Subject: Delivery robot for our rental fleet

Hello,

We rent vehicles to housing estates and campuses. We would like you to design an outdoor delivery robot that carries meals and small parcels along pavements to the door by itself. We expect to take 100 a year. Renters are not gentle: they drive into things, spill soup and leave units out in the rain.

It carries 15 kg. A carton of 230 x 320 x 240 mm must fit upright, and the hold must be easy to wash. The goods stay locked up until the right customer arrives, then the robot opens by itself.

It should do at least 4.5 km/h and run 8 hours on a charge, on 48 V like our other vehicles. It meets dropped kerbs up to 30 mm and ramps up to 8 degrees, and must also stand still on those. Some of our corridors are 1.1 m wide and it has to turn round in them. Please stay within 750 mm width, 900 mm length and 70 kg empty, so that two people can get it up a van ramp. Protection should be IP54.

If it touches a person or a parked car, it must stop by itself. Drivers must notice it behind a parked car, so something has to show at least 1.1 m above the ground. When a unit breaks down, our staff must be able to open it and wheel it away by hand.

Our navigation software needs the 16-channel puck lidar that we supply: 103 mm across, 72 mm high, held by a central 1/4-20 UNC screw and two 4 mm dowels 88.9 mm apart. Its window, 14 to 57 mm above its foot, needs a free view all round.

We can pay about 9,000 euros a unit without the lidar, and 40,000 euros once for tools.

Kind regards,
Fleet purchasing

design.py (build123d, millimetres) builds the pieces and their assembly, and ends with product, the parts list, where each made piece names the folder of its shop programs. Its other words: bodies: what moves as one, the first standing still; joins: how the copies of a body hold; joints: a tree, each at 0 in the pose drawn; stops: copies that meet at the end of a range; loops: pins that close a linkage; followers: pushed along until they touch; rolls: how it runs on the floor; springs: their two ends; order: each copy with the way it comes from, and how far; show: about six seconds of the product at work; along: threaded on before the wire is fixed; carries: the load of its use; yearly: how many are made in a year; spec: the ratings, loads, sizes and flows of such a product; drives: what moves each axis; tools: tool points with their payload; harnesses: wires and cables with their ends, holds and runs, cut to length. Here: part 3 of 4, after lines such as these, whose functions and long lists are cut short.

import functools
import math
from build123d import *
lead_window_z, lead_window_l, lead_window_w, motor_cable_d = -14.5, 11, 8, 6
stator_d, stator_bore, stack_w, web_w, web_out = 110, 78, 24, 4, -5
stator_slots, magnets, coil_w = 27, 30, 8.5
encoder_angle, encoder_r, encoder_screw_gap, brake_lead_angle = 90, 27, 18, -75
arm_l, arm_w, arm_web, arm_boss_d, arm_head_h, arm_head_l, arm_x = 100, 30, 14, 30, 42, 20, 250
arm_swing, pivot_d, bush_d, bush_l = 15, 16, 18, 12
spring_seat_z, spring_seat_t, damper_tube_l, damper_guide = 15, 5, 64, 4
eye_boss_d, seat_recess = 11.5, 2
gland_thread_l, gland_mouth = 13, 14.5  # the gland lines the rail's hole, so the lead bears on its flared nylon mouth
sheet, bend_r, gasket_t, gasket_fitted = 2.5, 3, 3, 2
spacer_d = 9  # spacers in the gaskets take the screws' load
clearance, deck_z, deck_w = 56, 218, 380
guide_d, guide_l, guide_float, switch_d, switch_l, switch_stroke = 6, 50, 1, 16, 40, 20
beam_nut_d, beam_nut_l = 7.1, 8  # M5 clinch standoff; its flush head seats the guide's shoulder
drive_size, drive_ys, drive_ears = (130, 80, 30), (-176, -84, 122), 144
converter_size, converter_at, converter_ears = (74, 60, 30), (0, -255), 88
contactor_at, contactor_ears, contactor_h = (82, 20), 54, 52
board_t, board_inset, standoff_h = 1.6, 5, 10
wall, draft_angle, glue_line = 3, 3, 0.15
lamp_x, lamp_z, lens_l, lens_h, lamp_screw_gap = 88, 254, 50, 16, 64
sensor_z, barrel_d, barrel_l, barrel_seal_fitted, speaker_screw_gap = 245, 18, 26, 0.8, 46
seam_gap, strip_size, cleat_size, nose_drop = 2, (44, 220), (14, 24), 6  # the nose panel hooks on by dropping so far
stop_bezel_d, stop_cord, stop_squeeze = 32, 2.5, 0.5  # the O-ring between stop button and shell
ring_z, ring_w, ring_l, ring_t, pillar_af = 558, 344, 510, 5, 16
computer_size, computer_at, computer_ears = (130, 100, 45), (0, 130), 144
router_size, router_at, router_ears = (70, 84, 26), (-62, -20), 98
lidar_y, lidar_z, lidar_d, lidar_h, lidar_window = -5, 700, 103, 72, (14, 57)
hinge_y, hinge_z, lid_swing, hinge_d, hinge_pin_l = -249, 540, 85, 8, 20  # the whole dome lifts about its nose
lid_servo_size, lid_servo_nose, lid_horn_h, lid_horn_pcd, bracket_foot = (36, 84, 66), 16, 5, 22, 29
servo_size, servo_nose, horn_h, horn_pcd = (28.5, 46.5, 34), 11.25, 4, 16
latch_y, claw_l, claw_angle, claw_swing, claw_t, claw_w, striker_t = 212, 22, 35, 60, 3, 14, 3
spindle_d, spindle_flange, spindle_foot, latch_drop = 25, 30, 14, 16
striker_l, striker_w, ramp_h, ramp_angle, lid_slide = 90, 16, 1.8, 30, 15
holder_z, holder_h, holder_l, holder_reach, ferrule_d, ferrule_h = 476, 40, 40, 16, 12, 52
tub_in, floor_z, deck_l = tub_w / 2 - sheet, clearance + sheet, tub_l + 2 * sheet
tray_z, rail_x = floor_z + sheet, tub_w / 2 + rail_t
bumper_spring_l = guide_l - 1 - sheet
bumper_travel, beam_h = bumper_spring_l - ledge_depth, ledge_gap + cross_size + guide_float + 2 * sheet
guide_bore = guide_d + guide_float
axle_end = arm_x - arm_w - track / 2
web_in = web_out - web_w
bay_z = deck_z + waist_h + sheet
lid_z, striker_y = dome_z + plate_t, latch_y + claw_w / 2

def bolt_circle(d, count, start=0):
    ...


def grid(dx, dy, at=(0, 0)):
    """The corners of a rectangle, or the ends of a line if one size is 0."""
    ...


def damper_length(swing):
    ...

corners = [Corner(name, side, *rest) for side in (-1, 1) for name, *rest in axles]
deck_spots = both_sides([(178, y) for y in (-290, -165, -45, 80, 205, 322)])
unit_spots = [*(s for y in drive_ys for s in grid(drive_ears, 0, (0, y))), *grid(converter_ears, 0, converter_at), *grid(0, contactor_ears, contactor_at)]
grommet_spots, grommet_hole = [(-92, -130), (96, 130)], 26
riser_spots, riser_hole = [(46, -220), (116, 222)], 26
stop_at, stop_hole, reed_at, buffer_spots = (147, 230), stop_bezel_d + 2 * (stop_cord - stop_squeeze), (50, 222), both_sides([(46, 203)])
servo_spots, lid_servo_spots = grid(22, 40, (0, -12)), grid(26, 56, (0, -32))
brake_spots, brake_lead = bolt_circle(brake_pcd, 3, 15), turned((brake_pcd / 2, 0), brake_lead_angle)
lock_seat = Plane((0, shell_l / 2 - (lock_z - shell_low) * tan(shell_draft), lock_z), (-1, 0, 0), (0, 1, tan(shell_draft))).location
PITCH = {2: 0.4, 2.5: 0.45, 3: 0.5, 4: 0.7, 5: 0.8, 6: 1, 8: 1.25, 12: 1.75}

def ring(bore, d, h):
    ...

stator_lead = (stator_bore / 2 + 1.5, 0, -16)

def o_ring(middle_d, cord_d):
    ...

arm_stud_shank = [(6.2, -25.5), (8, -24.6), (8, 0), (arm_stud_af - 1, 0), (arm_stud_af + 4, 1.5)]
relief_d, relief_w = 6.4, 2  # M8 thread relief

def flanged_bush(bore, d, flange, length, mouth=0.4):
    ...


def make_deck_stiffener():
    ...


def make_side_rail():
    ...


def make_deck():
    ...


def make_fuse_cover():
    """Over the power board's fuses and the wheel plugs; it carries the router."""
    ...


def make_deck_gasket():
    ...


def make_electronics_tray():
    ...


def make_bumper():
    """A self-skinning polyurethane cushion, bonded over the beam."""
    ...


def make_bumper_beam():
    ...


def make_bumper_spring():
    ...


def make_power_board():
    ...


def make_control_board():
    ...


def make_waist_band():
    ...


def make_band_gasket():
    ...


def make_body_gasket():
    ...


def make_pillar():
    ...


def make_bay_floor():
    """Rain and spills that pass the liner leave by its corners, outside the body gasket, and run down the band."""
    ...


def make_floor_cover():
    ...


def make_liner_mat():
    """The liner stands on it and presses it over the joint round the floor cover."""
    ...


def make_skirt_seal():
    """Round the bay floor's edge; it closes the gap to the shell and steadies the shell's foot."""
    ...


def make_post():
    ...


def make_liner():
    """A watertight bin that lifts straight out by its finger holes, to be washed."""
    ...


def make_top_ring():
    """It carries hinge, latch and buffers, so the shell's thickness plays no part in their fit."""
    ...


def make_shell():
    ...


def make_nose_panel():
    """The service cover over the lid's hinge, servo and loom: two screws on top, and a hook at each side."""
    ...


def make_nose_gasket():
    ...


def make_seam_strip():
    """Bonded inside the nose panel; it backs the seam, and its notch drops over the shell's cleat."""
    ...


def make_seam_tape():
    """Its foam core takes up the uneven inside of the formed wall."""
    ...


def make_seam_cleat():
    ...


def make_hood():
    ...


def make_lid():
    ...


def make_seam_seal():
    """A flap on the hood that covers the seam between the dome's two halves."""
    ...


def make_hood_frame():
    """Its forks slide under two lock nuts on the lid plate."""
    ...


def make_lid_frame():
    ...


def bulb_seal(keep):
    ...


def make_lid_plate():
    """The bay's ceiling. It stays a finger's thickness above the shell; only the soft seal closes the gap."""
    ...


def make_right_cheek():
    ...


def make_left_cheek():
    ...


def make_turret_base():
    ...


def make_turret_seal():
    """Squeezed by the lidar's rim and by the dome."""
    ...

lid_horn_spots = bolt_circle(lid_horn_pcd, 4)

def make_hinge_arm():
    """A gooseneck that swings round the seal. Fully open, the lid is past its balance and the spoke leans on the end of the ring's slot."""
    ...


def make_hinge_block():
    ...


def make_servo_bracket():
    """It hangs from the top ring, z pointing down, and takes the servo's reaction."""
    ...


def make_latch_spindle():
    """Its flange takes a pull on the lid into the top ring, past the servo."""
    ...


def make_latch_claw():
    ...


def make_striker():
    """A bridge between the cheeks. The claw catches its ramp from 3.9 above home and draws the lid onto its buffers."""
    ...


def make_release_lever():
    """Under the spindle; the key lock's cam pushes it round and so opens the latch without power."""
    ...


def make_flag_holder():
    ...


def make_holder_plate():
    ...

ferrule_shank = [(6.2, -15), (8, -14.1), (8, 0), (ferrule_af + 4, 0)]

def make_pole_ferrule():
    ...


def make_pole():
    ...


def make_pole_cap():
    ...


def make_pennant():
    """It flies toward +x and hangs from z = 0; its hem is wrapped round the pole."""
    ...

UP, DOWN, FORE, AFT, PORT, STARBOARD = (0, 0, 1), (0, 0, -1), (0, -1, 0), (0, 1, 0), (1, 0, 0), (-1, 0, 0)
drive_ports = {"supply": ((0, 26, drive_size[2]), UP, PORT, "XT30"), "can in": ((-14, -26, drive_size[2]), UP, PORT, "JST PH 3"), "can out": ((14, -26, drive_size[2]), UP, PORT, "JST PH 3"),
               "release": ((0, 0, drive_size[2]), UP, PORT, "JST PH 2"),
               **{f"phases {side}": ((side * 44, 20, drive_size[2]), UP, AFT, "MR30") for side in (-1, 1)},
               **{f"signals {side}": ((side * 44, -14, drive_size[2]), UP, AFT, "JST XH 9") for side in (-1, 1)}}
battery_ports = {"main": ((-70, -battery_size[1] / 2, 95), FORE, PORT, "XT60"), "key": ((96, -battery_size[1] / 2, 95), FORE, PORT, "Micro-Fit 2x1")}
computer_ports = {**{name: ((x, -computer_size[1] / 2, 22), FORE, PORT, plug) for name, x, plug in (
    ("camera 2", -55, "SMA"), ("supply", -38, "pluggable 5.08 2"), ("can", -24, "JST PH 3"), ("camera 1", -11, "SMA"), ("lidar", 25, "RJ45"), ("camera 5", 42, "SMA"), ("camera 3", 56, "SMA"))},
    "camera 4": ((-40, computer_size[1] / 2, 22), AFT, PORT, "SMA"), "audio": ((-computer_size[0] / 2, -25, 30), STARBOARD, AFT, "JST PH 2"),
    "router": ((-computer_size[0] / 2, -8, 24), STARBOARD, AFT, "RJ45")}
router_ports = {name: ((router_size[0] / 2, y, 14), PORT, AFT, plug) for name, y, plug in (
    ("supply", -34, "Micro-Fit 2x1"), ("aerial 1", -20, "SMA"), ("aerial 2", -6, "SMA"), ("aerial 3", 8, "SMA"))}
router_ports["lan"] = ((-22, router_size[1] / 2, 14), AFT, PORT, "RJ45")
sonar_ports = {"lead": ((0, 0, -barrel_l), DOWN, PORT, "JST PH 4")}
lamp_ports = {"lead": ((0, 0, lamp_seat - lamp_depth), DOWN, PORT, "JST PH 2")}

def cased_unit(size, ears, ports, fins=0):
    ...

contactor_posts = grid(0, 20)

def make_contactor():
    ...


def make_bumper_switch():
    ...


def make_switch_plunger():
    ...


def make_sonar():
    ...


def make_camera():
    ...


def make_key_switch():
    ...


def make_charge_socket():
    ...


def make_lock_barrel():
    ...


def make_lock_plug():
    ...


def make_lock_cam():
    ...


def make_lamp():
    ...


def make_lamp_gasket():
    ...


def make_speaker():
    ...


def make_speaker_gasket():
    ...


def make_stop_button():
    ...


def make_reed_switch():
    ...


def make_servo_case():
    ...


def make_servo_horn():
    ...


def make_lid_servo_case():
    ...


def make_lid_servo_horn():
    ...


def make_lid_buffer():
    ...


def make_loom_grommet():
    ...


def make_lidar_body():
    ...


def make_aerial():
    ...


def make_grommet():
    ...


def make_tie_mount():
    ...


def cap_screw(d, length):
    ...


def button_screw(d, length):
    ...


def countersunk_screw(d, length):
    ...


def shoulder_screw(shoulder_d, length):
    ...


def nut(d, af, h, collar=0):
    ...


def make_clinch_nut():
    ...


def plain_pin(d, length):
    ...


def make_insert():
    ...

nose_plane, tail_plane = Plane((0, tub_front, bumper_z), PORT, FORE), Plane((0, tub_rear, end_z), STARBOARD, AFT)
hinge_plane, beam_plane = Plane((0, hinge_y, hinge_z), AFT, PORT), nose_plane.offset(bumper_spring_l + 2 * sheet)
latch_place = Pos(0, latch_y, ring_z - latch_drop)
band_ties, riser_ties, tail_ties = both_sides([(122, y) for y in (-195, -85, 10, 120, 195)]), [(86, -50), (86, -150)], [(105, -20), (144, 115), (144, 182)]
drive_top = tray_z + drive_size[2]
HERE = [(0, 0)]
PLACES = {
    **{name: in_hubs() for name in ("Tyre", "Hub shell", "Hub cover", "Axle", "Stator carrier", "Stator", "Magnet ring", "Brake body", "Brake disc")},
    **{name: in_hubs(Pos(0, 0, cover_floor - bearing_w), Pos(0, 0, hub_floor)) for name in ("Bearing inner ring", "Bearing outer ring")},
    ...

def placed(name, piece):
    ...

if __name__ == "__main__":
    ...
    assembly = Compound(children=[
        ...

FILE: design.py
        *placed("Hatch nut", make_clinch_nut()),  # Hatch nut
        *placed("Hatch screw", button_screw(5, 10)),  # Hatch screw
        *placed("Side rail", make_side_rail()),  # Side rail
        *placed("Rail screw", cap_screw(6, 12)),  # Rail screw
        *placed("Bumper", make_bumper()),  # Bumper
        *placed("Bumper beam", make_bumper_beam()),  # Bumper beam
        *placed("Beam nut", ring(5, beam_nut_d, beam_nut_l)),  # Beam nut
        *placed("Bumper spring", make_bumper_spring()),  # Bumper spring
        *placed("Guide bush", flanged_bush(guide_bore, guide_bore + 2.05, 13, 7)),  # Guide bush
        *placed("Guide screw", shoulder_screw(guide_d, guide_l)),  # Guide screw
        *placed("Bumper switch", make_bumper_switch()),  # Bumper switch
        *placed("Switch plunger", make_switch_plunger()),  # Switch plunger
        *placed("Switch seal", ring(switch_d, 22, 1)),  # Switch seal
        *placed("Switch nut", nut(switch_d, 20, 4)),  # Switch nut
        *placed("Electronics tray", make_electronics_tray()),  # Electronics tray
        *placed("Floor stud", plain_pin(4, 12)),  # Floor stud
        *placed("Tray stud", plain_pin(4, 12)),  # Tray stud
        *placed("Deck stud", plain_pin(4, 12)),  # Deck stud
        *placed("Router stud", plain_pin(4, 12)),  # Router stud
        *placed("Router nut", nut(4, 7, 3.2, 1.8)),  # Router nut
        *placed("Fuse cover", make_fuse_cover()),  # Fuse cover
        *placed("Tray nut", nut(4, 7, 3.2, 1.8)),  # Tray nut
        *placed("Unit nut", nut(4, 7, 3.2, 1.8)),  # Unit nut
        *placed("Motor drive", cased_unit(drive_size, (drive_ears, 0), drive_ports)),  # Motor drive
        *placed("Converter", cased_unit(converter_size, (converter_ears, 0), {}, fins=8)),  # Converter
        *placed("Contactor", make_contactor()),  # Contactor
        *placed("Terminal nut", nut(5, 8, 4.7, 1.5)),  # Terminal nut
        *placed("Power board", make_power_board()),  # Power board
        *placed("Control board", make_control_board()),  # Control board
        *placed("Standoff", ring(3, 4.2, standoff_h)),  # Standoff
        *placed("Board screw", cap_screw(3, 6)),  # Board screw
        *placed("Deck nut", make_clinch_nut()),  # Deck nut
        *placed("Deck stiffener", make_deck_stiffener()),  # Deck stiffener
        *placed("Gasket spacer", ring(5.3, spacer_d, gasket_fitted)),  # Gasket spacer
        *placed("Deck gasket", make_deck_gasket()),  # Deck gasket
        *placed("Deck", make_deck()),  # Deck
        *placed("Deck screw", button_screw(5, 10)),  # Deck screw
        *placed("Grommet", make_grommet()),  # Grommet
        *placed("Tie mount", make_tie_mount()),  # Tie mount
        *placed("Computer", cased_unit(computer_size, (computer_ears, 0), computer_ports, fins=15)),  # Computer
        *placed("Router", cased_unit(router_size, (0, router_ears), router_ports)),  # Router
        *placed("Pillar stud", plain_pin(5, 12)),  # Pillar stud
        *placed("Pillar", make_pillar()),  # Pillar
        *placed("Band gasket", make_band_gasket()),  # Band gasket
        *placed("Waist band", make_waist_band()),  # Waist band
        *placed("Head lamp", make_lamp()),  # Head lamp
        *placed("Tail lamp", make_lamp()),  # Tail lamp
        *placed("Speaker", make_speaker()),  # Speaker
        *placed("Band screw", button_screw(3, 10)),  # Band screw
        *placed("Lamp gasket", make_lamp_gasket()),  # Lamp gasket
        *placed("Speaker gasket", make_speaker_gasket()),  # Speaker gasket
        *placed("Barrel seal", ring(barrel_d, 23, 1)),  # Barrel seal
        *placed("Camera gasket", ring(barrel_d, 23, gasket_t)),  # Camera gasket
        *placed("Ultrasonic sensor", make_sonar()),  # Ultrasonic sensor
        *placed("Camera", make_camera()),  # Camera
        *placed("Key switch", make_key_switch()),  # Key switch
        *placed("Charge socket", make_charge_socket()),  # Charge socket
        *placed("Barrel nut", nut(barrel_d, 22, 4)),  # Barrel nut
        *placed("Bay floor", make_bay_floor()),  # Bay floor
        *placed("Body gasket", make_body_gasket()),  # Body gasket
        *placed("Skirt seal", make_skirt_seal()),  # Skirt seal
        *placed("Post", make_post()),  # Post
        *placed("Post screw", cap_screw(5, 12)),  # Post screw
        *placed("Liner", make_liner()),  # Liner
        *placed("Floor cover", make_floor_cover()),  # Floor cover
        *placed("Floor screw", button_screw(5, 12)),  # Floor screw
        *placed("Liner mat", make_liner_mat()),  # Liner mat
        *placed("Body screw", button_screw(5, 12)),  # Body screw
        *placed("Top ring", make_top_ring()),  # Top ring
        *placed("Ring screw", countersunk_screw(5, 16)),  # Ring screw
        *placed("Block screw", countersunk_screw(5, 16)),  # Block screw
        *placed("Lid buffer", make_lid_buffer()),  # Lid buffer
        *placed("Stop button", make_stop_button()),  # Stop button
        *placed("Button O-ring", o_ring((stop_bezel_d + stop_hole) / 2, stop_cord)),  # Button O-ring
        *placed("Button nut", nut(22, 27, 5)),  # Button nut
        *placed("Lid switch", make_reed_switch()),  # Lid switch
        *placed("Shell", make_shell()),  # Shell
        *placed("Nose panel", make_nose_panel()),  # Nose panel
        *placed("Nose gasket", make_nose_gasket()),  # Nose gasket
        *placed("Seam strip", make_seam_strip()),  # Seam strip
        *placed("Seam tape", make_seam_tape()),  # Seam tape
        *placed("Seam cleat", make_seam_cleat()),  # Seam cleat
        *placed("Shell screw", button_screw(5, 8)),  # Shell screw
        *placed("Roof washer", ring(5.1, 14, 1.5)),  # Roof washer
        *placed("Roof screw", button_screw(5, 10)),  # Roof screw
        *placed("Lock barrel", make_lock_barrel()),  # Lock barrel
        *placed("Lock plug", make_lock_plug()),  # Lock plug
        *placed("Lock cam", make_lock_cam()),  # Lock cam
        *placed("Turret base", make_turret_base()),  # Turret base
        *placed("Turret screw", cap_screw(5, 10)),  # Turret screw
        *placed("Turret seal", make_turret_seal()),  # Turret seal
        *placed("Lidar dowel", plain_pin(4, 12)),  # Lidar dowel
        *placed("Lidar screw", cap_screw(6.35, 15.9)),  # Lidar screw
        *placed("Lidar body", make_lidar_body()),  # Lidar body
        *placed("Lidar window", ring(90, lidar_d - 1, lidar_window[1] - lidar_window[0])),  # Lidar window
        *placed("Aerial", make_aerial()),  # Aerial
        *placed("Hood", make_hood()),  # Hood
        *placed("Hood frame", make_hood_frame()),  # Hood frame
        *placed("Seam seal", make_seam_seal()),  # Seam seal
        *placed("Lid", make_lid()),  # Lid
        *placed("Lid frame", make_lid_frame()),  # Lid frame
        *placed("Hood seal", bulb_seal(Keep.BOTTOM)),  # Hood seal
        *placed("Lid seal", bulb_seal(Keep.TOP)),  # Lid seal
        *placed("Lid plate", make_lid_plate()),  # Lid plate
        *placed("Right cheek", make_right_cheek()),  # Right cheek
        *placed("Left cheek", make_left_cheek()),  # Left cheek
        *placed("Lid stud", plain_pin(4, 15)),  # Lid stud
        *placed("Lid nut", nut(4, 7, 3.2, 1.8)),  # Lid nut
        *placed("Hood insert", make_insert()),  # Hood insert
        *placed("Hood screw", button_screw(4, 8)),  # Hood screw
        *placed("Loom grommet", make_loom_grommet()),  # Loom grommet
        *placed("Lid servo case", make_lid_servo_case()),  # Lid servo case
        *placed("Lid servo horn", make_lid_servo_horn()),  # Lid servo horn
        *placed("Servo bracket", make_servo_bracket()),  # Servo bracket
        *placed("Bracket washer", ring(5.3, 10, 1)),  # Bracket washer
        *placed("Bracket screw", button_screw(5, 8)),  # Bracket screw
        *placed("Servo case", make_servo_case()),  # Servo case
        *placed("Servo horn", make_servo_horn()),  # Servo horn
        *placed("Servo screw", cap_screw(4, 8)),  # Servo screw
        *placed("Latch screw", cap_screw(2.5, 25)),  # Latch screw
        *placed("Hinge arm", make_hinge_arm()),  # Hinge arm
        *placed("Horn screw", countersunk_screw(3, 14)),  # Horn screw
        *placed("Hinge block", make_hinge_block()),  # Hinge block
        *placed("Hinge bush", flanged_bush(hinge_d + 0.03, hinge_d + 2.05, 15, 15)),  # Hinge bush
        *placed("Hinge pin", shoulder_screw(hinge_d, hinge_pin_l)),  # Hinge pin
        *placed("Cheek screw", cap_screw(5, 16)),  # Cheek screw
        *placed("Cheek nut", make_clinch_nut()),  # Cheek nut
        *placed("Release lever", make_release_lever()),  # Release lever
        *placed("Latch spindle", make_latch_spindle()),  # Latch spindle
        *placed("Spindle screw", cap_screw(2, 20)),  # Spindle screw
        *placed("Spindle bush", flanged_bush(spindle_d + 0.04, spindle_d + 3, 31, 11)),  # Spindle bush
        *placed("Latch spacer", ring(2.7, 6, latch_drop)),  # Latch spacer
        *placed("Latch claw", make_latch_claw()),  # Latch claw
        *placed("Claw screw", button_screw(3, 8)),  # Claw screw
        *placed("Striker", make_striker()),  # Striker
        *placed("Lid magnet", plain_pin(10, 5)),  # Lid magnet
        *placed("Flag holder", make_flag_holder()),  # Flag holder
        *placed("Holder plate", make_holder_plate()),  # Holder plate
        *placed("Holder screw", cap_screw(5, 16)),  # Holder screw
        *placed("Pole ferrule", make_pole_ferrule()),  # Pole ferrule
        *placed("Pole", make_pole()),  # Pole
        *placed("Pole cap", make_pole_cap()),  # Pole cap
        *placed("Pennant", make_pennant()),  # Pennant
    ])


# ---- The product
def every(*names):
    return [f"{name}-{k + 1}" for name in names for k in range(len(PLACES[name]))]


def at(corner, *names):
    """The copies that belong to one corner."""
    k = corners.index(corner)
    return [copy for name in names for n in [len(PLACES[name]) // len(corners)] for copy in every(name)[k * n:k * n + n]]


def spring_of(corner):
    alike = [c for c in corners if c.way == corner.way]
    return f"{'Main' if corner.way > 0 else 'Front'} spring-{alike.index(corner) + 1}"


def place_of(copy):
    name, _, k = copy.rpartition("-")
    return PLACES[name][int(k) - 1]


def way_out(copy):
    return Plane(place_of(copy)).z_dir


def mounts_on(level):
    return [copy for copy in every("Tie mount") if math.isclose(place_of(copy).position.Z, level)]


def made(material, finish, *names, **more):
    return {name: {"folder": name.lower().replace(" ", "_"), "material": material, "finish": finish, **more} for name in names}


def thread(d, z0, z1, spots=HERE, male=False, pitch=None):
    return [{"male": male, "d": d, "pitch": pitch or PITCH[d], "from": [*spot, z0], "to": [*spot, z1]} for spot in spots]


def unit(name, finish, grams, **more):
    return {"bought": name, "finish": finish, "grams": grams, **more}


BLACK, ANODISED, GLOSS, WHITE = "#161616 paint", "black anodised", "#0b0b0d plastic", "#f1f0ea plastic"
SCREWS = {
    "ISO4762 M2x20": ["Spindle screw"], "ISO4762 M2.5x5": ["Encoder screw"], "ISO4762 M2.5x25": ["Latch screw"], "ISO4762 M3x6": ["Board screw"], "ISO4762 M3x10": ["Brake screw"],
    "ISO4762 M4x8": ["Servo screw"], "ISO4762 M4x10": ["Carrier screw"], "ISO4762 M4x12": ["Cover screw"], "ISO4762 M5x10": ["Turret screw"], "ISO4762 M5x12": ["Post screw"],
    "ISO4762 M5x16": ["Holder screw", "Cheek screw"], "ISO4762 M5x25": ["Clamp screw"], "ISO4762 M6x12": ["Rail screw"], "ISO4762 M8x25": ["Stud screw"],
    "ISO10642 M3x14": ["Horn screw"], "ISO10642 M5x16": ["Ring screw", "Block screw"], "ISO7380 M3x8": ["Wheel cap screw", "Claw screw"], "ISO7380 M3x10": ["Band screw"], "ISO7380 M4x8": ["Hood screw"],
    "ISO7380 M5x8": ["Shell screw", "Bracket screw"], "ISO7380 M5x10": ["Deck screw", "Hatch screw", "Roof screw"], "ISO7380 M5x12": ["Body screw", "Floor screw"], "ISO7380 M8x16": ["Pivot screw"],
}
STANDARD = {
    "BEARING 6202": ["Bearing inner ring", "Bearing outer ring"], "ORING 119.5x1.5": ["Cover O-ring"], "ISO7089 M12": ["Pin washer"], "ISO7089 M8": ["Stud washer"], "ISO7040 M12": ["Pin nut"],
    "ISO10511 M4": ["Tray nut", "Unit nut", "Router nut", "Lid nut"], "ISO7040 M5": ["Terminal nut"], "DIN6799 6": ["Upper clip", "Lower clip"], "CLINCH M5": ["Hatch nut", "Deck nut", "Cheek nut"],
    "STUD M4x12": ["Floor stud", "Tray stud", "Deck stud", "Router stud"], "STUD M4x15": ["Lid stud"], "STUD M5x12": ["Pillar stud"], "STANDOFF M3x10": ["Standoff"], "ISO2338 4x12": ["Lidar dowel"],
    "ISO7040 M8": ["Arm nut"], "ISO7089 M5": ["Bracket washer"], "ORING 31x2.5": ["Button O-ring"], "INSERT M4x5": ["Hood insert"], "MAGNET 10x5": ["Lid magnet"], "STANDOFF M5x8": ["Beam nut"],
}
MOTOR = f"frameless outer-rotor motor 48 V 250 W 7 N m, {stator_slots} slots, {magnets} magnets, 122 x 24"
BRAKE = "twin-disc spring-applied holding brake 24 V 6.4 N m, 71 x 24, held open at half voltage with 2.4 W"
DAMPER = "coil-over oil damper with bump rubber and slotted spring seat, 112 between eyes, 26 stroke"
SERVO = "geared bus servo 12 V 4.1 N m, 353:1, with encoder"
LID_SERVO = "sealed geared bus servo 12 V 20 N m, 900:1, with encoder; it shorts its motor when unpowered"
SWITCH = "sealed plunger switch M16 x 1 with return spring, normally closed, opens at 2 of 20 mm, 24 V 2 A"
LOCK = "keyed quarter-turn cam lock M18 x 1, 16 across flats, with its cam"
LIDAR = "16-channel puck lidar 12 V 8 W, Ethernet"
barrel_thread = thread(barrel_d, 0, -barrel_l, male=True, pitch=1)
pieces = {
    **made("aluminium 6061-T6", ANODISED, "Hub shell", "Hub cover", "Side rail", "Turret base", "Swing arm", "Axle cap", "Hinge arm"),
    **made("aluminium 6061-T6", BLACK, "Cross member", "Bumper ledge"),
    **made("aluminium 6061-T6", ANODISED, "Flag holder", threads=thread(8, holder_h, holder_h - 18)),
    **made("aluminium 6061-T6", "aluminium", "Stator carrier", "Pillar", "Top ring", "Latch spindle", "Deck stiffener", "Hatch stiffener", "Hinge block"),
    **made("aluminium 6063-T6", "aluminium", "Post"),
    **made("aluminium 5052-H32", BLACK, "Tub", "Tub rim", "Bumper beam", "Front wall", "Rear wall", "Battery tray", "Battery hatch", "Deck"),
    **made("aluminium 5052-H32", "aluminium", "Electronics tray", "Fuse cover", "Bay floor", "Floor cover", "Lid plate", "Right cheek", "Left cheek", "Servo bracket", "Holder plate"),
    **made("alloy steel 42CrMo4", "blackened steel", "Axle", "Pivot pin", "Damper stud"),  # bar bought tempered to 30 HRC; the black is passivated zinc
    **made("alloy steel 42CrMo4", "blackened steel", "Arm stud", threads=thread(8, 2 - arm_web, arm_stud_shank[0][1], male=True)),
    **made("stainless steel 303", "blackened steel", "Pole ferrule", threads=thread(8, -relief_w, ferrule_shank[0][1], male=True)),
    **made("stainless steel 304", "stainless steel", "Latch claw", "Striker", "Release lever"),
    **made("spring steel", BLACK, "Main spring", "Front spring"),
    **made("stainless steel 304", "stainless steel", "Bumper spring"),
    **made("ASA", WHITE, "Shell", "Nose panel", "Seam strip", "Seam cleat"),
    **made("ASA", "#1a1a1a plastic", "Tail cover", "Battery slide", "Battery keeper", "Hood frame", "Lid frame"),
    **made("ASA", "#2c2c2e plastic", "Wheel cap"),
    **made("ASA", GLOSS, "Waist band", "Hood", "Lid"),
    **made("HDPE", "light grey plastic", "Liner"),
    **made("foam", "black rubber", "Bumper"),
    # The cut foam is soft EPDM sponge, about 15 kPa when squeezed by a third.
    **made("foam", "black rubber", "Deck gasket", "Hatch gasket", "Band gasket", "Body gasket", "Skirt seal", "Lamp gasket", "Speaker gasket", "Battery pad", "Liner mat", "Turret seal"),
    **made("fabric", "#0e7c80 fabric", "Pennant"),
    **made("FR4", "green", "Power board", "Control board"),
    **{name: {"bought": size} for size, names in (SCREWS | STANDARD).items() for name in names},
    "Tyre": unit("solid rubber tyre 200 x 54 for a 140 rim", "black rubber", 620, material="rubber NR"),
    "Stator": unit(MOTOR, "copper", 880),
    "Magnet ring": unit(MOTOR, "steel", 350),
    "Brake body": unit(BRAKE, "zinc steel", 430, threads=thread(3, web_out, web_out + 7, brake_spots)),
    "Brake disc": unit(BRAKE, "blackened steel", 24),
    "Encoder head": unit("magnetic encoder read head 5 V, 4096 counts, with Hall commutation outputs", "black plastic", 4),
    "Encoder ring": unit("magnetic pole ring 62 x 46 x 2.5", "blackened steel", 15),
    "Lip seal": unit("radial shaft seal DIN 3760 15 x 26 x 7", "black rubber", 5, material="rubber NBR"),
    "Axle bung": unit("rubber cable sealing bush 6 x 8.5 x 10", "black rubber", 1, material="rubber NBR"),
    "Pivot bush": unit("flanged polymer plain bearing 16 x 18 x 12", "dark grey plastic", 1.3, material="PA6"),
    "Hinge bush": unit("flanged polymer plain bearing 8 x 10 x 15", "dark grey plastic", 0.8, material="PA6"),
    "Hinge pin": unit("shoulder screw ISO 7379 8 x 20, M6, A2", "stainless steel", 15, threads=thread(6, -hinge_pin_l, -hinge_pin_l - 11, male=True)),
    "Thrust washer": unit("large washer ISO 7093 M8, A2", "stainless steel", 6),
    "Damper body": unit(DAMPER, BLACK, 75),
    "Damper rod": unit(DAMPER, "chrome", 40),
    "Spring seat": unit(DAMPER, BLACK, 9),
    "Bump rubber": unit(DAMPER, "black rubber", 2),
    "Battery": unit("lithium-ion battery pack of 21700 cells 13S5P 48 V 25 Ah, 30 A (60 A for 10 s), with BMS protection, thermistor, fuse and key input", "#23406e plastic", 6500),
    "Motor drive": unit("dual FOC motor drive 48 V 2 x 15 A, CAN, with pull-in-and-hold brake outputs and a brake release input", "#303236 paint", 330),
    "Converter": unit("sealed DC-DC converter 48 V to 12 V 10 A", "aluminium", 260),
    "Contactor": unit("sealed DC contactor 72 V 50 A, coil 12 V 3 W", "black plastic", 150, threads=thread(5, contactor_h, contactor_h + 10, contactor_posts, male=True)),
    "Bumper switch": unit(SWITCH, "black plastic", 40, threads=thread(switch_d, 0, -switch_l, male=True, pitch=1)),
    "Switch plunger": unit(SWITCH, "black plastic", 5),
    "Guide screw": unit("shoulder screw ISO 7379 6 x 50, M5, A2", "stainless steel", 15, threads=thread(5, -guide_l, -guide_l - 9.5, male=True)),
    "Guide bush": unit("flanged polymer plain bearing 7 x 9 x 7", "dark grey plastic", 0.3, material="PA6"),  # the screws float in them, so the beam may cock
    "Switch seal": unit("flat sealing washer 16 x 22 x 1", "black rubber", 0.2, material="rubber EPDM"),
    "Switch nut": unit("thin lock nut M16 x 1", "zinc steel", 4, threads=thread(switch_d, 0, 4, pitch=1)),
    "Gland": unit("split cable gland M16 x 1.5 with a long thread, for a 6 mm cable", "black plastic", 6, threads=thread(16, 0, -gland_thread_l, male=True, pitch=1.5)),  # it comes off the lead, whose plugs then pass the hole
    "Gasket spacer": unit("aluminium spacer 5.3 x 9 x 2", "aluminium", 0.2),
    "Lid buffer": unit("rubber buffer 10 x 15 with an M4 stud", "black rubber", 3, material="rubber NR", threads=thread(4, 0, -10, male=True)),
    "Latch spacer": unit("aluminium spacer 2.7 x 6 x 16", "aluminium", 1),
    "Roof washer": unit("stainless washer 5 x 14 with a bonded sealing face", "stainless steel", 1.2),
    "Spindle bush": unit("flanged polymer plain bearing 25 x 28 x 11", "dark grey plastic", 2, material="PA6"),
    "Computer": unit("fanless embedded computer 12 V 30 W with five coax camera inputs, CAN, inertial unit and audio amplifier", "aluminium", 800),
    "Router": unit("LTE router with satellite receiver 12 V 5 W", "#3a3f46 paint", 140),
    "Aerial": unit("adhesive puck antenna, 2 x LTE and GNSS", "black plastic", 80),

    "Grommet": unit("rubber grommet for a 26 hole", "black rubber", 3, material="rubber EPDM"),
    "Seam seal": unit("rubber sealing flap 12 x 1.2 with one adhesive edge, cut to length", "black rubber", 8, material="rubber EPDM"),
    "Lid seal": unit("hollow sponge D seal 10 x 14, 30 N/m at 2 mm, self-adhesive, cut to 1140", "black rubber", 32, material="rubber EPDM"),
    "Hood seal": unit("hollow sponge D seal 10 x 14, 30 N/m at 2 mm, self-adhesive, cut to 280", "black rubber", 8, material="rubber EPDM"),
    "Nose gasket": unit("foam sealing tape 3 x 3, cut to length", "light grey rubber", 1, material="foam"),
    "Seam tape": unit("double-sided acrylic foam bonding tape 9 x 0.4, cut to length", "light grey rubber", 0.6, material="foam"),
    "Tail tape": unit("double-sided acrylic foam bonding tape 3 x 1.1, cut to length", "black rubber", 2, material="foam"),
    "Loom grommet": unit("split rubber strain-relief grommet for a 22 hole and a 9 mm loom", "black rubber", 3, material="rubber EPDM"),
    "Lock barrel": unit(LOCK, "chrome", 25, threads=barrel_thread),
    "Lock plug": unit(LOCK, "chrome", 18),
    "Lock cam": unit(LOCK, "zinc steel", 12),
    "Tie mount": unit("adhesive cable tie mount 19 x 19", "white plastic", 1),
    "Head lamp": unit("sealed white LED lamp 12 V 3 W", "white plastic", 25, threads=thread(3, -wall, -wall - 9, grid(lamp_screw_gap, 0))),
    "Tail lamp": unit("sealed red LED lamp 12 V 1 W", "#b01818 plastic", 25, threads=thread(3, -wall, -wall - 9, grid(lamp_screw_gap, 0))),
    "Speaker": unit("waterproof boxed speaker 8 ohm 2 W", "black plastic", 25, threads=thread(3, -wall, -wall - 9, grid(speaker_screw_gap, 0))),
    "Ultrasonic sensor": unit("ultrasonic distance sensor M18 x 1, 5 V", "black plastic", 15, threads=barrel_thread),
    "Camera": unit("190 degree barrel camera M18 x 1, 12 V 1 W over coax", "black plastic", 20, threads=barrel_thread),
    "Key switch": unit("sealed two-pole key switch M18 x 1, off - run - push, 60 V 2 A", "blackened steel", 30, threads=barrel_thread),
    "Charge socket": unit("capped charging socket M18 x 1, 60 V 7 A", "black plastic", 20, threads=barrel_thread),
    "Barrel seal": unit("flat sealing washer 18 x 23 x 1", "black rubber", 0.2, material="rubber EPDM"),
    "Camera gasket": unit("foam sealing washer 18 x 23 x 3", "black rubber", 0.1, material="foam"),
    "Barrel nut": unit("thin lock nut M18 x 1", "black plastic", 1, threads=thread(barrel_d, 0, 4, pitch=1)),
    "Stop button": unit("latching emergency stop button M22 x 1, normally closed, 24 V 3 A", "#c0281e plastic", 40, threads=thread(22, 0, -20, male=True, pitch=1)),
    "Button nut": unit("thin lock nut M22 x 1", "zinc steel", 6, threads=thread(22, 0, 5, pitch=1)),
    "Lid switch": unit("threaded reed switch M8, 24 V 0.1 A", "black plastic", 4, threads=thread(8, 0, ring_t, male=True)),
    "Servo case": unit(SERVO, "black plastic", 77, threads=thread(2.5, 0, -5, servo_spots) + thread(2.5, -servo_size[2], 5 - servo_size[2], servo_spots)),
    "Servo horn": unit(SERVO, "aluminium", 5, threads=thread(2, horn_h, 0.1, bolt_circle(horn_pcd, 4))),
    "Lid servo case": unit(LID_SERVO, "black plastic", 460, threads=thread(4, -lid_servo_size[2], 8 - lid_servo_size[2], lid_servo_spots)),
    "Lid servo horn": unit(LID_SERVO, "steel", 30, threads=thread(3, lid_horn_h, 0.1, lid_horn_spots)),
    "Lidar body": unit(LIDAR, "#8f979b paint", 770, threads=thread(6.35, 0, 9, pitch=1.27)),
    "Lidar window": unit(LIDAR, "#0c2c3c plastic", 60),
    "Lidar screw": unit("socket cap screw 1/4-20 UNC x 5/8", "stainless steel", 8, threads=thread(6.35, 0, -15.9, male=True, pitch=1.27)),
    "Pole": unit("pultruded glass-fibre rod 8 x 722", "#34383a plastic", 68),
    "Pole cap": unit("rubber end cap 8", "white plastic", 0.5, material="rubber EPDM"),
}
for name in ("Wheel cap screw", "Band screw", "Cover screw", "Clamp screw", "Pivot screw", "Deck screw", "Hatch screw", "Roof screw"):
    pieces[name]["finish"] = "black paint"
for name in ("Upper clip", "Lower clip"):
    pieces[name]["finish"] = "stainless steel"

(*band_seals, lock_seal), (*band_nuts, camera_nut, lock_nut) = every("Barrel seal"), every("Barrel nut")
bodies = {"chassis": ["Tub-1"],
          "lid": [*every("Lid plate", "Lid stud", "Lid nut", "Right cheek", "Left cheek", "Cheek nut", "Cheek screw", "Hinge arm", "Hinge pin", "Horn screw", "Lid servo horn", "Striker", "Lid magnet", "Loom grommet",
                         "Lid", "Lid frame", "Hood", "Hood frame", "Hood insert", "Hood screw", "Seam seal", "Aerial", "Turret base", "Turret screw", "Turret seal", "Lidar dowel", "Lidar screw", "Lidar body", "Lidar window"),
                  "Camera-5", "Camera gasket-1", camera_nut, *mounts_on(lid_z)],
          "key": every("Lock plug", "Lock cam"),
          "bumper": every("Bumper", "Bumper beam", "Beam nut", "Guide screw"),
          "plunger 1": ["Switch plunger-1"], "plunger 2": ["Switch plunger-2"],
          "claw": every("Servo horn", "Release lever", "Latch spindle", "Spindle screw", "Latch claw", "Claw screw")}
joints = [{"name": "latch", "type": "hinge", "on": "chassis", "moves": "claw", "at": latch_place.position, "axis": DOWN, "range": [0, claw_swing]},
          {"name": "lid", "type": "hinge", "on": "chassis", "moves": "lid", "at": hinge_plane.origin, "axis": PORT, "range": [0, lid_swing], "after": {"latch": claw_swing}},
          {"name": "key", "type": "hinge", "on": "chassis", "moves": "key", "at": lock_seat.position, "axis": Plane(lock_seat).z_dir, "range": [0, 90], "holds_by": ["Lock plug-1", "Lock barrel-1"], "after": {"latch": claw_swing}},
          {"name": "bumper", "type": "slide", "on": "chassis", "moves": "bumper", "at": nose_plane.origin, "axis": AFT, "range": [0, bumper_travel]},
          *[{"name": f"plunger {k}", "type": "slide", "on": "chassis", "moves": f"plunger {k}", "at": place_of(f"Switch plunger-{k}").position, "axis": AFT, "range": [0, switch_stroke]} for k in (1, 2)]]
followers = [{"joint": f"plunger {k}", "between": [f"Switch plunger-{k}", "Bumper beam-1"], "toward": -1} for k in (1, 2)]
# Unpowered, the lid sinks slowly against its shorted motor, and can be lifted by hand.
drives = [{"joint": "lid", "by": ["Lid servo case-1", "Lid servo horn-1"], "rated": 10, "peak": 20, "speed": 45},
          {"joint": "latch", "by": ["Servo case-1", "Servo horn-1"], "rated": 1.2, "peak": 4.1, "speed": 180}]
# The tub's seams are TIG welded. "glue" is methacrylate on plastics, epoxy in the motors and under the stiffeners, an adhesive back on foams, mounts and aerial,
# and polyurethane sealant under the screwed side rails and flag holder
# Every screw that has no lock nut, and the pole's ferrule, goes in with a medium thread locker that is safe on ASA.
joins = [[copy, base, how] for base, how, copies in (
    ("Tub-1", "weld", every("Front wall", "Rear wall", "Cross member", "Battery tray", "Tub rim")), ("Tub rim-1", "weld", every("Front wall", "Rear wall")), ("Front wall-1", "weld", every("Bumper ledge")),
    ("Tub-1", "press", every("Floor stud")), ("Tub-1", "glue", every("Side rail")), ("Cross member-2", "glue", every("Battery keeper")), ("Cross member-3", "glue", every("Battery keeper")),
    ("Rear wall-1", "press", every("Hatch nut")), ("Battery tray-1", "glue", every("Battery slide")), ("Battery hatch-1", "glue", every("Battery pad", "Hatch stiffener", "Tail tape")), ("Tail tape-1", "glue", ["Tail cover-1"]),
    ("Front wall-1", "press", every("Guide bush")), ("Bumper beam-1", "press", every("Beam nut")), ("Bumper beam-1", "glue", ["Bumper-1"]),
    ("Electronics tray-1", "press", every("Tray stud") + every("Standoff")[:6]), ("Electronics tray-1", "glue", mounts_on(tray_z)), ("Motor drive-2", "glue", mounts_on(drive_top)[:1]), ("Motor drive-3", "glue", mounts_on(drive_top)[1:]),
    ("Deck-1", "press", every("Deck nut", "Deck stud", "Pillar stud") + every("Standoff")[6:]), ("Deck-1", "glue", every("Deck stiffener") + mounts_on(deck_z)),
    ("Fuse cover-1", "press", every("Router stud")), ("Fuse cover-1", "glue", mounts_on(deck_z + sheet)), ("Bay floor-1", "glue", ["Skirt seal-1"]), ("Floor cover-1", "glue", ["Liner mat-1"]), ("Liner mat-1", "rests", ["Liner-1"]),
    ("Shell-1", "glue", every("Seam cleat", "Lid seal", "Flag holder", "Holder plate")), ("Nose panel-1", "glue", every("Seam tape", "Nose gasket", "Hood seal")),
    ("Seam tape-1", "glue", ["Seam strip-1"]), ("Seam tape-2", "glue", ["Seam strip-2"]),
    ("Stop button-1", "press", ["Button O-ring-1"]), ("Top ring-1", "glue", ["Spindle bush-1"]), ("Hinge block-1", "press", ["Hinge bush-1"]), ("Hinge block-2", "press", ["Hinge bush-2"]),
    ("Lid plate-1", "press", every("Lid stud")), ("Lid plate-1", "glue", every("Aerial", "Lid magnet") + mounts_on(lid_z)), ("Right cheek-1", "press", every("Cheek nut")[:2]), ("Left cheek-1", "press", every("Cheek nut")[2:]),
    ("Turret base-1", "press", every("Lidar dowel")), ("Turret base-1", "glue", ["Turret seal-1"]), ("Hood-1", "glue", every("Hood frame", "Seam seal")), ("Lid-1", "glue", ["Lid frame-1"]),
    ("Hood frame-1", "press", every("Hood insert")[:2]), ("Lid frame-1", "press", every("Hood insert")[2:]), ("Pole-1", "glue", every("Pole ferrule", "Pennant")), ("Pole-1", "press", ["Pole cap-1"])) for copy in copies]
loops = []
springs = [{"copy": copy, "from": ["chassis", place_of(copy).position], "to": ["bumper", (place_of(copy) * Pos(0, 0, bumper_spring_l)).position]} for copy in every("Bumper spring")]
stops = [{"joint": "bumper", "at": 0, "between": ["Guide screw-1", "Guide bush-1"]}, {"joint": "bumper", "at": bumper_travel, "between": ["Bumper beam-1", "Bumper ledge-1"]},
         {"joint": "lid", "at": 0, "between": ["Lid plate-1", "Lid buffer-1"]}, {"joint": "lid", "at": lid_swing, "between": ["Hinge arm-1", "Top ring-1"]}]
for c in corners:
    arm, wheel, damper, stem = (f"{c.name} {link}" for link in ("arm", "wheel", "damper", "damper rod"))
    top, foot, length = c.strut(True), c.strut(False), damper_length(c.swing)
    travel = [-arm_swing - c.swing, arm_swing - c.swing]
    bodies[arm] = at(c, "Swing arm", "Axle cap", "Clamp screw", "Pivot bush", "Arm stud", "Lower clip", "Axle", "Axle bung", "Arm nut", "Stator carrier", "Carrier screw", "Stator", "Brake body", "Brake screw", "Encoder head", "Encoder screw", "Bearing inner ring")
    bodies[wheel] = at(c, "Tyre", "Hub shell", "Hub cover", "Magnet ring", "Brake disc", "Encoder ring", "Bearing outer ring", "Lip seal", "Cover O-ring", "Cover screw", "Wheel cap", "Wheel cap screw")
    bodies[damper] = at(c, "Damper body")
    bodies[stem] = at(c, "Damper rod", "Bump rubber", "Spring seat")
    joints += [{"name": arm, "type": "hinge", "on": "chassis", "moves": arm, "at": c.point(arm_x - arm_w / 2), "axis": [c.way, 0, 0], "range": travel, "holds_by": "load"},
               {"name": wheel, "type": "hinge", "on": arm, "moves": wheel, "at": c.hub.position, "axis": PORT},
               {"name": damper, "type": "hinge", "on": "chassis", "moves": damper, "at": top.position, "axis": PORT},
               {"name": stem, "type": "slide", "on": damper, "moves": stem, "at": foot.position, "axis": Plane(foot).z_dir, "range": [length - damper_length(-arm_swing), length - damper_length(arm_swing)]}]
    loops.append({"between": [stem, arm], "at": foot.position, "axis": PORT})
    springs.append({"copy": spring_of(c), "from": [damper, (top * Pos(0, 0, spring_seat_z)).position], "to": [stem, (foot * Pos(0, 0, spring_seat_z)).position]})
    stops += [{"joint": arm, "at": end, "between": at(c, piece, "Damper body")} for end, piece in zip(travel, ("Damper rod", "Bump rubber"))]
    drives.append({"joint": wheel, "by": at(c, "Stator", "Magnet ring"), "rated": 7, "peak": 15, "speed": 800, "brake": True})
    joins += [[copy, *at(c, base), how] for name, base, how in (
        ("Axle bung", "Axle", "press"), ("Stator", "Stator carrier", "glue"), ("Magnet ring", "Hub shell", "glue"), ("Encoder ring", "Hub cover", "glue"), ("Lip seal", "Hub cover", "press"),
        ("Tyre", "Hub shell", "press"), ("Pivot bush", "Swing arm", "press")) for copy in at(c, name)]
    joins += [[*pair, "press"] for pair in zip(at(c, "Bearing outer ring"), at(c, "Hub cover", "Hub shell"))]


def put(copies, way=None, travel=60):
    return {"put": [copies] if isinstance(copies, str) else copies, **({"from": way, "travel": travel} if way else {})}


def fit(copies, travel=40, sense=1):
    """Steps that bring each copy in along its own axis; parallel ones share a step."""
    ways = {}
    for copy in copies:
        ways.setdefault(tuple(round(sense * v, 5) + 0 for v in way_out(copy)), []).append(copy)
    return [put(some, way, travel) for way, some in ways.items()]


def group(name, *steps):
    return {"group": name, "steps": list(steps)}


def corner_order(c):
    """The cover goes on first: long studs through its screw holes then guide the rotor over the stator against the magnets' pull."""
    out, back, tip, strut = (c.side, 0, 0), (-c.side, 0, 0), c.along, Plane(c.strut(False))
    bearings = [list(pair) for pair in zip(at(c, "Bearing inner ring"), at(c, "Bearing outer ring"))]
    return [group(f"{c.name} strut", put(at(c, "Damper body", "Damper rod", "Bump rubber")), put(spring_of(c), -strut.z_dir, 120), {"put": at(c, "Spring seat"), "path": [strut.z_dir * seat_recess, strut.y_dir * -40]}),
            group(f"{c.name} arm", put(at(c, "Swing arm")), *fit(at(c, "Pivot bush")), *fit(at(c, "Arm stud")), *fit(at(c, "Arm nut")), put(f"@{c.name} strut", back), put(at(c, "Lower clip"), -tip, 20)),
            put(f"@{c.name} arm", out, 70), put(at(c, "Upper clip"), -tip, 15), *fit(at(c, "Thrust washer")), *fit(at(c, "Pivot screw")),
            group(f"{c.name} rotor", put(at(c, "Hub shell")), put(bearings[1], back), put(at(c, "Magnet ring"), back), put(at(c, "Tyre"), back, 70), put(at(c, "Wheel cap"), out), *fit(at(c, "Wheel cap screw"))),
            group(f"{c.name} cover", put(at(c, "Hub cover")), put(bearings[0], out), put(at(c, "Lip seal"), back), put(at(c, "Encoder ring"), out), put(at(c, "Cover O-ring"), out)),
            group(f"{c.name} wheel", put(at(c, "Axle")), put(at(c, "Axle bung"), back), put(at(c, "Stator carrier"), back, 100), *fit(at(c, "Carrier screw"), 90),
                  put(at(c, "Brake body", "Brake disc"), out), *fit(at(c, "Brake screw"), 90), put(at(c, "Encoder head"), back, 90),
                  *fit(at(c, "Encoder screw"), 90), put(at(c, "Stator"), out), put(f"@{c.name} cover", back, 80), put(f"@{c.name} rotor", out, 80), *fit(at(c, "Cover screw"), 70)),
            {"put": [f"@{c.name} wheel"], "from": out, "travel": 90}, put(at(c, "Axle cap"), tip, 20), *fit(at(c, "Clamp screw"), 20)]


in_the_band = [*every("Ultrasonic sensor"), *every("Camera")[:4], "Key switch-1", "Charge socket-1"]
order = [
    put("Tub-1"), put("Battery tray-1", UP, 200), put(every("Cross member"), UP), put("Front wall-1", FORE), put(every("Bumper ledge"), FORE), put("Rear wall-1", AFT), put("Tub rim-1", UP),
    *fit(every("Hatch nut", "Battery keeper"), 20), put(every("Floor stud"), DOWN), put(every("Battery slide"), UP, 40),
    put("Side rail-1", STARBOARD), put("Side rail-2", PORT), *fit(every("Rail screw")), *fit(every("Pivot pin", "Damper stud"), 100), *fit(every("Pin washer", "Stud washer")),
    *fit(every("Pin nut", "Stud screw")), *fit(every("Gland")), *fit(every("Switch seal")), *[put(list(pair), FORE) for pair in zip(every("Bumper switch"), every("Switch plunger"))],
    *fit(every("Switch nut"), 50), *fit(every("Guide bush")), *fit(every("Bumper spring")),
    group("bumper", put("Bumper beam-1"), *fit(every("Beam nut"), sense=-1), put("Bumper-1", FORE)), put("@bumper", FORE, 90), *fit(every("Guide screw"), 70),
    *[step for c in corners for step in corner_order(c)],
    group("power tray", put("Electronics tray-1"), put(every("Tray stud") + every("Standoff")[:6], DOWN), put(every("Motor drive", "Converter", "Contactor", "Power board") + mounts_on(tray_z), UP),
          put(every("Unit nut")[:len(unit_spots)] + every("Board screw")[:6] + every("Terminal nut") + mounts_on(drive_top), UP, 80)),
    {"put": ["@power tray"], "from": UP, "travel": 200}, *fit(every("Tray nut"), 180),
    group("router", put("Fuse cover-1"), put(every("Router stud"), DOWN), put(["Router-1", *mounts_on(deck_z + sheet)], UP), put(every("Router nut"), UP)),
    group("deck", put("Deck-1"), put(every("Deck nut"), UP), put(every("Deck stud", "Pillar stud", "Deck stiffener") + every("Standoff")[6:], DOWN), put(every("Grommet")[:2] + mounts_on(deck_z) + every("Computer", "Control board"), UP),
          put("@router", UP), put(every("Unit nut")[len(unit_spots):] + every("Board screw")[6:], UP), put(every("Pillar"), UP)),
    put("Battery-1", AFT, 160), put("Deck gasket-1", UP), *fit(every("Gasket spacer")[:len(deck_spots)]), put("@deck", UP), *fit(every("Deck screw"), 20),
    group("hatch", put("Battery hatch-1"), put("Battery pad-1", FORE), put(every("Hatch stiffener", "Tail tape"), AFT), put("Tail cover-1", AFT)), put("Hatch gasket-1", AFT), *fit(every("Gasket spacer")[len(deck_spots):]),
    put("@hatch", AFT), *fit(every("Hatch screw")),
    group("band", put("Waist band-1"), *fit(band_seals), *fit(in_the_band), *fit(band_nuts), *fit(every("Lamp gasket", "Speaker gasket"), sense=-1),
          *fit(every("Head lamp", "Tail lamp", "Speaker"), sense=-1), *fit(every("Band screw"))), put("Band gasket-1", UP, 90), put("@band", UP, 90),
    group("bay", put("Bay floor-1"), put("Skirt seal-1", UP), put(every("Grommet")[2:] + every("Post"), UP), *fit(every("Post screw"))), put("Body gasket-1", UP), put("@bay", UP),
    *fit(every("Body screw"), 300), group("floor cover", put("Floor cover-1"), put("Liner mat-1", UP)), put("@floor cover", UP, 300), *fit(every("Floor screw"), 300),
    group("latch", put(["Servo case-1", "Servo horn-1"]), put("Release lever-1", UP), put("Latch spindle-1", UP), *fit(every("Spindle screw"), 60)),
    group("lid drive", put(["Lid servo case-1", "Lid servo horn-1"]), put("Hinge arm-1", STARBOARD), *fit(every("Horn screw")), put("Servo bracket-1", PORT), *fit(every("Servo screw"))),
    group("ring", put("Top ring-1"), put(every("Spindle bush", "Latch spacer"), DOWN), put("@latch", DOWN), *fit(every("Latch screw")), put("Latch claw-1", UP), *fit(every("Claw screw")),
          put("Lid switch-1", DOWN), put(every("Stop button", "Lid buffer"), UP), put("Button nut-1", DOWN), put(every("Hinge block"), DOWN), *fit(every("Block screw", "Hinge bush")),
          put("@lid drive", DOWN, 100), put("Hinge arm-2", DOWN, 100), *fit(every("Hinge pin")), *fit(every("Bracket washer")), *fit(every("Bracket screw"))),
    put("@ring", UP, 120), *fit(every("Ring screw")),
    group("shell", put("Shell-1"), *fit(every("Seam cleat", "Holder plate")), put("Flag holder-1", STARBOARD), *fit(every("Holder screw")), put("Lid seal-1", UP)), put("@shell", UP, 380),
    *fit(every("Shell screw")), put("Button O-ring-1", UP), *fit([lock_seal]), *fit(every("Lock barrel", "Lock plug")),
    *[{"put": [copy], "path": [way_out("Lock barrel-1") * -off, [0, 0, -40], [0, -110, 0], [0, 0, 150]]} for copy, off in ((lock_nut, 28), ("Lock cam-1", 5))],
    put("Liner-1", UP, 360),
    group("turret", put("Turret base-1"), put(every("Lidar dowel", "Turret seal"), UP), put(every("Lidar body", "Lidar window"), UP), *fit(every("Lidar screw")), put(every("Right cheek", "Left cheek"), DOWN),
          *fit(every("Cheek nut"), 20), *fit(every("Turret screw"), 140)),
    group("dome", put("Lid frame-1"), put(every("Hood insert")[2:], UP), put("Lid-1", UP)),
    group("lid", put("Lid plate-1"), put(every("Lid stud", "Lid magnet"), DOWN), put(every("Aerial", "Loom grommet") + mounts_on(lid_z), UP), put("@turret", UP), put("Striker-1", UP), *fit(every("Lid nut")),
          put("@dome", UP, 220), *fit(every("Hood screw")[2:])),
    {"put": ["@lid"], "path": [[0, lid_slide, 0], [0, 0, 100]]}, *fit(every("Cheek screw")),  # tightened with the lid lying on its buffers
    group("hood", put("Hood frame-1"), put(every("Hood insert")[:2], UP), put("Hood-1", UP), *fit(["Camera gasket-1"]), *fit(["Camera-5"]), *fit([camera_nut]), put("Seam seal-1", AFT)),
    put("@hood", FORE, 200), *fit(every("Hood screw")[:2], 60),  # in service all the dome's screws lie open under the raised lid
    group("nose", put("Nose panel-1"), put(every("Nose gasket"), AFT), *fit(every("Seam tape")), *fit(every("Seam strip"))), {"put": ["@nose"], "path": [[0, 0, nose_drop], [0, -120, 0]]},
    *fit(every("Roof washer")), *fit(every("Roof screw")), put("Hood seal-1", FORE),
    group("flag", put("Pole-1"), put("Pole ferrule-1", DOWN), put("Pennant-1", UP, 140), put("Pole cap-1", UP)), put("@flag", UP),
]


# ---- Wiring
def end_on(copy, spot, out, row, by="lead", **more):
    """A wire end, given in the copy's own coordinates."""
    place = place_of(copy)
    spot, out, row = ((place * Pos(*v)).position for v in (spot, out, row))
    return {"on": copy, "by": by, "at": spot, "out": out - place.position, "row": row - place.position, **more}


def behind(copy, depth, **more):
    return end_on(copy, (0, 0, -depth), DOWN, PORT, **more)


def power(ref, **more):
    return {"board": "Power board-1", "ref": ref, **more}


def control(ref, **more):
    return {"board": "Control board-1", "ref": ref, **more}


def tied(spot, bundle_d, **more):
    """A tie on the mount that stands at this spot."""
    mount = next(copy for copy in every("Tie mount") if math.dist(tuple(place_of(copy).position)[:2], spot) < 1)
    return {"tie": mount, "at": place_of(mount).position + (0, 0, 5.2 + bundle_d / 2), "along": AFT, **more}


def straight(a, b, size, *nets):
    """Pin to pin; a net is (name, colour, amps)."""
    return [[net, f"{a}.{pin}", f"{b}.{pin}", f"{size} {colour}", amps] for pin, (net, colour, amps) in enumerate(nets, 1)]


def jumper(name, after, a, b, way, holds=(), cover=None, **cores):
    """A harness with two ends; its holds are named h1, h2 and so on."""
    via = ["a", *way, "b"]
    return {"name": name, "after": after, "ends": {"a": a, "b": b}, "holds": {f"h{k}": hold for k, hold in enumerate(holds, 1)}, "runs": [{"via": via, "cover": cover} if cover else via], **cores}


def coax(a, b):
    return {"kind": "coax", "d": 2.8, "from": a, "to": b, "amps": 0.1}


def motor_harness(c):
    """One round PUR jacket runs through both seals; inside it the signal cores have a screen of their own, joined to GND at the drive."""
    drive, label = f"Motor drive-{corners.index(c) % 3 + 1}", {"after": "@power tray", "fitted_in_place": True, "keyed": "each lead reaches its own side only"}
    stator, head, brake, carrier, bung, gland = at(c, "Stator", "Encoder head", "Brake body", "Stator carrier", "Axle bung", "Gland")
    in_hub = lambda *spot: (c.hub * Pos(*spot)).position
    inboard = lambda x: c.point(x, c.gland)
    fork = Vector(c.side * 80, place_of(drive).position.Y + (22 if c.pivot[0] > 0 else 5), 124)
    cores = [*straight("stator", "phases", "AWG18 PTFE", ("U", "yellow", 6), ("V", "green", 6), ("W", "blue", 6)),
             *straight("encoder", "signals", "AWG28 PTFE", ("+5V", "red", 0.05), ("GND", "black", 0.05), ("HALL_U", "yellow", 0.01), ("HALL_V", "green", 0.01), ("HALL_W", "blue", 0.01), ("A", "white", 0.01), ("B", "grey", 0.01)),
             ["BRAKE+", "brake.1", "signals.8", "AWG28 PTFE orange", 0.2], ["BRAKE-", "brake.2", "signals.9", "AWG28 PTFE brown", 0.2]]
    return {"name": f"Motor {c.name}", "after": stator,
            "ends": {"stator": end_on(stator, stator_lead, STARBOARD, AFT, "solder"), "encoder": end_on(head, (encoder_r, -5.5, web_in - 6.5), FORE, PORT, "solder", pitch=1), "brake": end_on(brake, (*brake_lead, web_out), DOWN, PORT),
                     "hub": {"by": "strip", "at": in_hub(0, 0, axle_end + 38), "along": PORT, "body": f"{c.name} arm"}, "tub": {"by": "strip", "at": inboard(tub_in - 50), "along": PORT, "after": f"@{c.name} wheel"},
                     "phases": end_on(drive, *drive_ports[f"phases {c.side}"], **label), "signals": end_on(drive, *drive_ports[f"signals {c.side}"], **label)},
            "holds": {"web": {"by": "glue", "on": carrier, "at": in_hub(20, 0, web_in - 3), "along": AFT},
                      "axle": {"by": bung, "at": in_hub(0, 0, axle_end + 4), "along": PORT},
                      "gland": {"by": gland, "at": inboard(tub_in - 20), "along": PORT, "after": f"@{c.name} wheel"},
                      "fork": {"at": fork, "along": PORT}},
            "runs": [["stator", 23, "web"], ["encoder", 50, in_hub(28, 15, web_in - 6), "web"], ["brake", 50, in_hub(25, -16, web_in - 5.5), "web"],
                     {"via": ["web", 38, in_hub(8, 0, lead_window_z + 1), in_hub(0, 0, -26), "hub"], "cover": "sleeve"},
                     ["hub", 34, "axle", 113, c.point(190, ((arm_l + c.gland[0]) / 2, c.gland[1] / 2)), inboard(rail_x - 10), "gland", 30, "tub"],
                     {"via": ["tub", round(1.2 * (fork - inboard(tub_in - 50)).length), "fork"], "cover": "sleeve"}, ["fork", 55, "phases"], ["fork", 65, "signals"]],
            "wires": [[net, *pins, *rest] for k, (net, a, b, *rest) in enumerate(cores, 1) for pins in ((a, f"hub.{k}"), (f"tub.{k}", b))],
            "cables": [{"kind": "12x0.08 screened robot cable", "d": motor_cable_d, "from": "hub", "to": "tub",
                        "cores": [[net, str(k), str(k), size.split()[-1] + " 0.85 mm2" * (amps > 1), amps] for k, (net, _, _, size, amps) in enumerate(cores, 1)]}]}


def band_harness(side, ref, letter):
    k = side > 0
    sensors = every("Ultrasonic sensor")[4 * k:4 * k + 4]
    return {"name": f"Band {letter}", "after": "@band",
            "ends": {"board": control(ref, keyed="each loom reaches its own side only"), **{f"s{n}": end_on(copy, *sonar_ports["lead"], **NUMBERED) for n, copy in enumerate(sensors, 1)},
                     "head": end_on(every("Head lamp")[k], *lamp_ports["lead"]), "tail": end_on(every("Tail lamp")[k], *lamp_ports["lead"])},
            "holds": {"fork": {"at": (side * 88, -147, 256), "along": PORT}, **{f"t{n}": tied(spot, d) for n, (spot, d) in enumerate(zip(band_ties[5 * k:], (3, 4, 4, 4, 3)), 1)}},
            "runs": [["board", 45, "fork"], ["fork", 80, "s2"], ["fork", 75, "t1", 120, (side * 92, -222, 232), "s1"], ["t1", 85, "head"], ["fork", 108, (side * 133, -124, 238), "t2", 98, "t3", 113, "t4", 80, (side * 128, 152, 226), "t5", 120, (side * 90, 225, 232), "s4"], ["t4", 65, "s3"], ["t5", 85, "tail"]],
            "wires": [*([net, f"board.{4 * n - 4 + pin}", f"s{n}.{pin}", f"AWG26 {colour}", 0.03] for n in range(1, 5)
                        for pin, (net, colour) in enumerate((("+5V", "red"), ("GND", "black"), (f"TRIG_{letter}", "yellow"), (f"ECHO_{letter}{n}", "white")), 1)),
                      ["V_LAMP", "board.17", "head.1", "AWG26 orange", 0.25], ["HEAD", "board.18", "head.2", "AWG26 grey", 0.25], ["V_LAMP", "board.19", "tail.1", "AWG26 orange", 0.1], ["TAIL", "board.20", "tail.2", "AWG26 brown", 0.1]]}


def on_post(post, beside, z):
    return {"tie": post, "at": place_of(post).position + (beside, 0, z - bay_z), "along": UP, "after": "@bay"}


# Rails                 source                                   volts  amps without end, fuse
#   VBAT, VMAIN         battery, its BMS woken by the key; F1    48     23, 30 (45 for 10 s)
#   VDRIVE, VM1 to VM3  contactor, precharged by K1; F2 to F4    48     7, 15 each
#   VAUX                F5, to the converter                     48     2, 5
#   CHARGE              socket, through diodes and F7            54.6   4, 5
#   V_PUSH, RELEASE     F8, through the key to the brakes        48     0.3, 2
#   +12V                converter; F6                            12     6, 7.5
#   V_PC                control board F2: computer, cameras      12     3, 5
#   V_NET               F1: router, lidar                        12     1.2, 2
#   V_SERVO             F3 and relay K1: lid or latch servo      12     2, 4
#   V_LAMP              F4: lamps, stop loop, regulators         12     1.2, 2
#   +5V, +3V3           U2, U3: ultrasonic sensors, logic        5, 3.3 0.5
# Wheel motors, encoders and brakes: one dual drive an axle, by the six "Motor" leads; the drives hang on "CAN".
# Lid and latch servos: RS-485 from U5, by "Roof" and "Tail". Lid switch: controller input, by "Tail".
# The stop button ("Tail") feeds the servos' relay and, through the bumper switches ("Bumper"), the coils of contactor ("Coil") and precharge relay.
# Controller and watchdog break the return of both coils; precharge is on for one second before the contactor closes. Without VDRIVE the brakes close.
# To back away, the controller can bridge the bumper switches for four seconds. Near anything it creeps at 0.25 m/s, which the bumper's stroke stops.
# With the key at "push" the pack feeds the drives' brake release inputs ("Brake release"), past F1, contactor and stop button; the robot parks with a tenth of its charge left.
# Computer and rear drive terminate the CAN bus.
# Ultrasonic sensors and lamps: controller, Q3 and Q4, by "Band R" and "Band L". Lidar: computer, by Ethernet in "Roof".
# Cameras: computer, by coax. Speaker: computer's amplifier. There is no fan: the units are bolted to the aluminium tub and deck.
CAN = straight("a", "b", "AWG24", ("CANH", "yellow", 0.05), ("CANL", "green", 0.05), ("GND", "black", 0.05))
ALIKE, NUMBERED = {"keyed": "the like sockets are wired alike"}, {"keyed": "numbered sleeves"}
ON_TRAY, ON_DECK = "Terminal nut-1", "Pillar-1"
in_grommet = [(*spot, deck_z) for spot in grommet_spots] + [(*spot, bay_z) for spot in riser_spots]
charge_joint = {"by": "Mini-Fit 2x3", "at": (96, 80, 258), "row": PORT}
reed_joint = {"by": "JST SM 2", "at": (62, 250, 500), "row": AFT}
CHARGE = (("CHARGE", "red", 4), ("GND", "black", 4), ("V_PUSH", "orange", 0.3), ("RELEASE", "violet", 0.3), ("KEY", "white", 0.01), ("KEY_BACK", "grey", 0.01))
harnesses = [
    *[motor_harness(c) for c in corners],
    jumper("Battery", "Battery-1", power("J1"), end_on("Battery-1", *battery_ports["main"]), [375, (-55, 30, 150), (-85, -10, 175), (-105, 60, 175)],  # long enough to draw the pack out
           wires=straight("a", "b", "AWG12 silicone", ("GND", "black", 23), ("VBAT", "red", 23))),
    {"name": "Contactor", "after": "Contactor-1",
     "ends": {"board": power("J2"), **{f"post{k}": end_on("Contactor-1", (*spot, contactor_h), STARBOARD, UP, "ring M5") for k, spot in enumerate(contactor_posts, 1)}},
     "runs": [["board", 75, "post1"], ["board", 68, "post2"]],
     "wires": [["VDRIVE", "board.1", "post1.1", "AWG12 silicone orange", 21], ["VMAIN", "board.2", "post2.1", "AWG12 silicone red", 21]]},
    jumper("Coil", ON_TRAY, power("J9"), end_on("Contactor-1", (-20, 0, 30), STARBOARD, AFT), [55], wires=straight("a", "b", "AWG22", ("BUMP", "red", 0.25), ("COIL", "black", 0.25))),
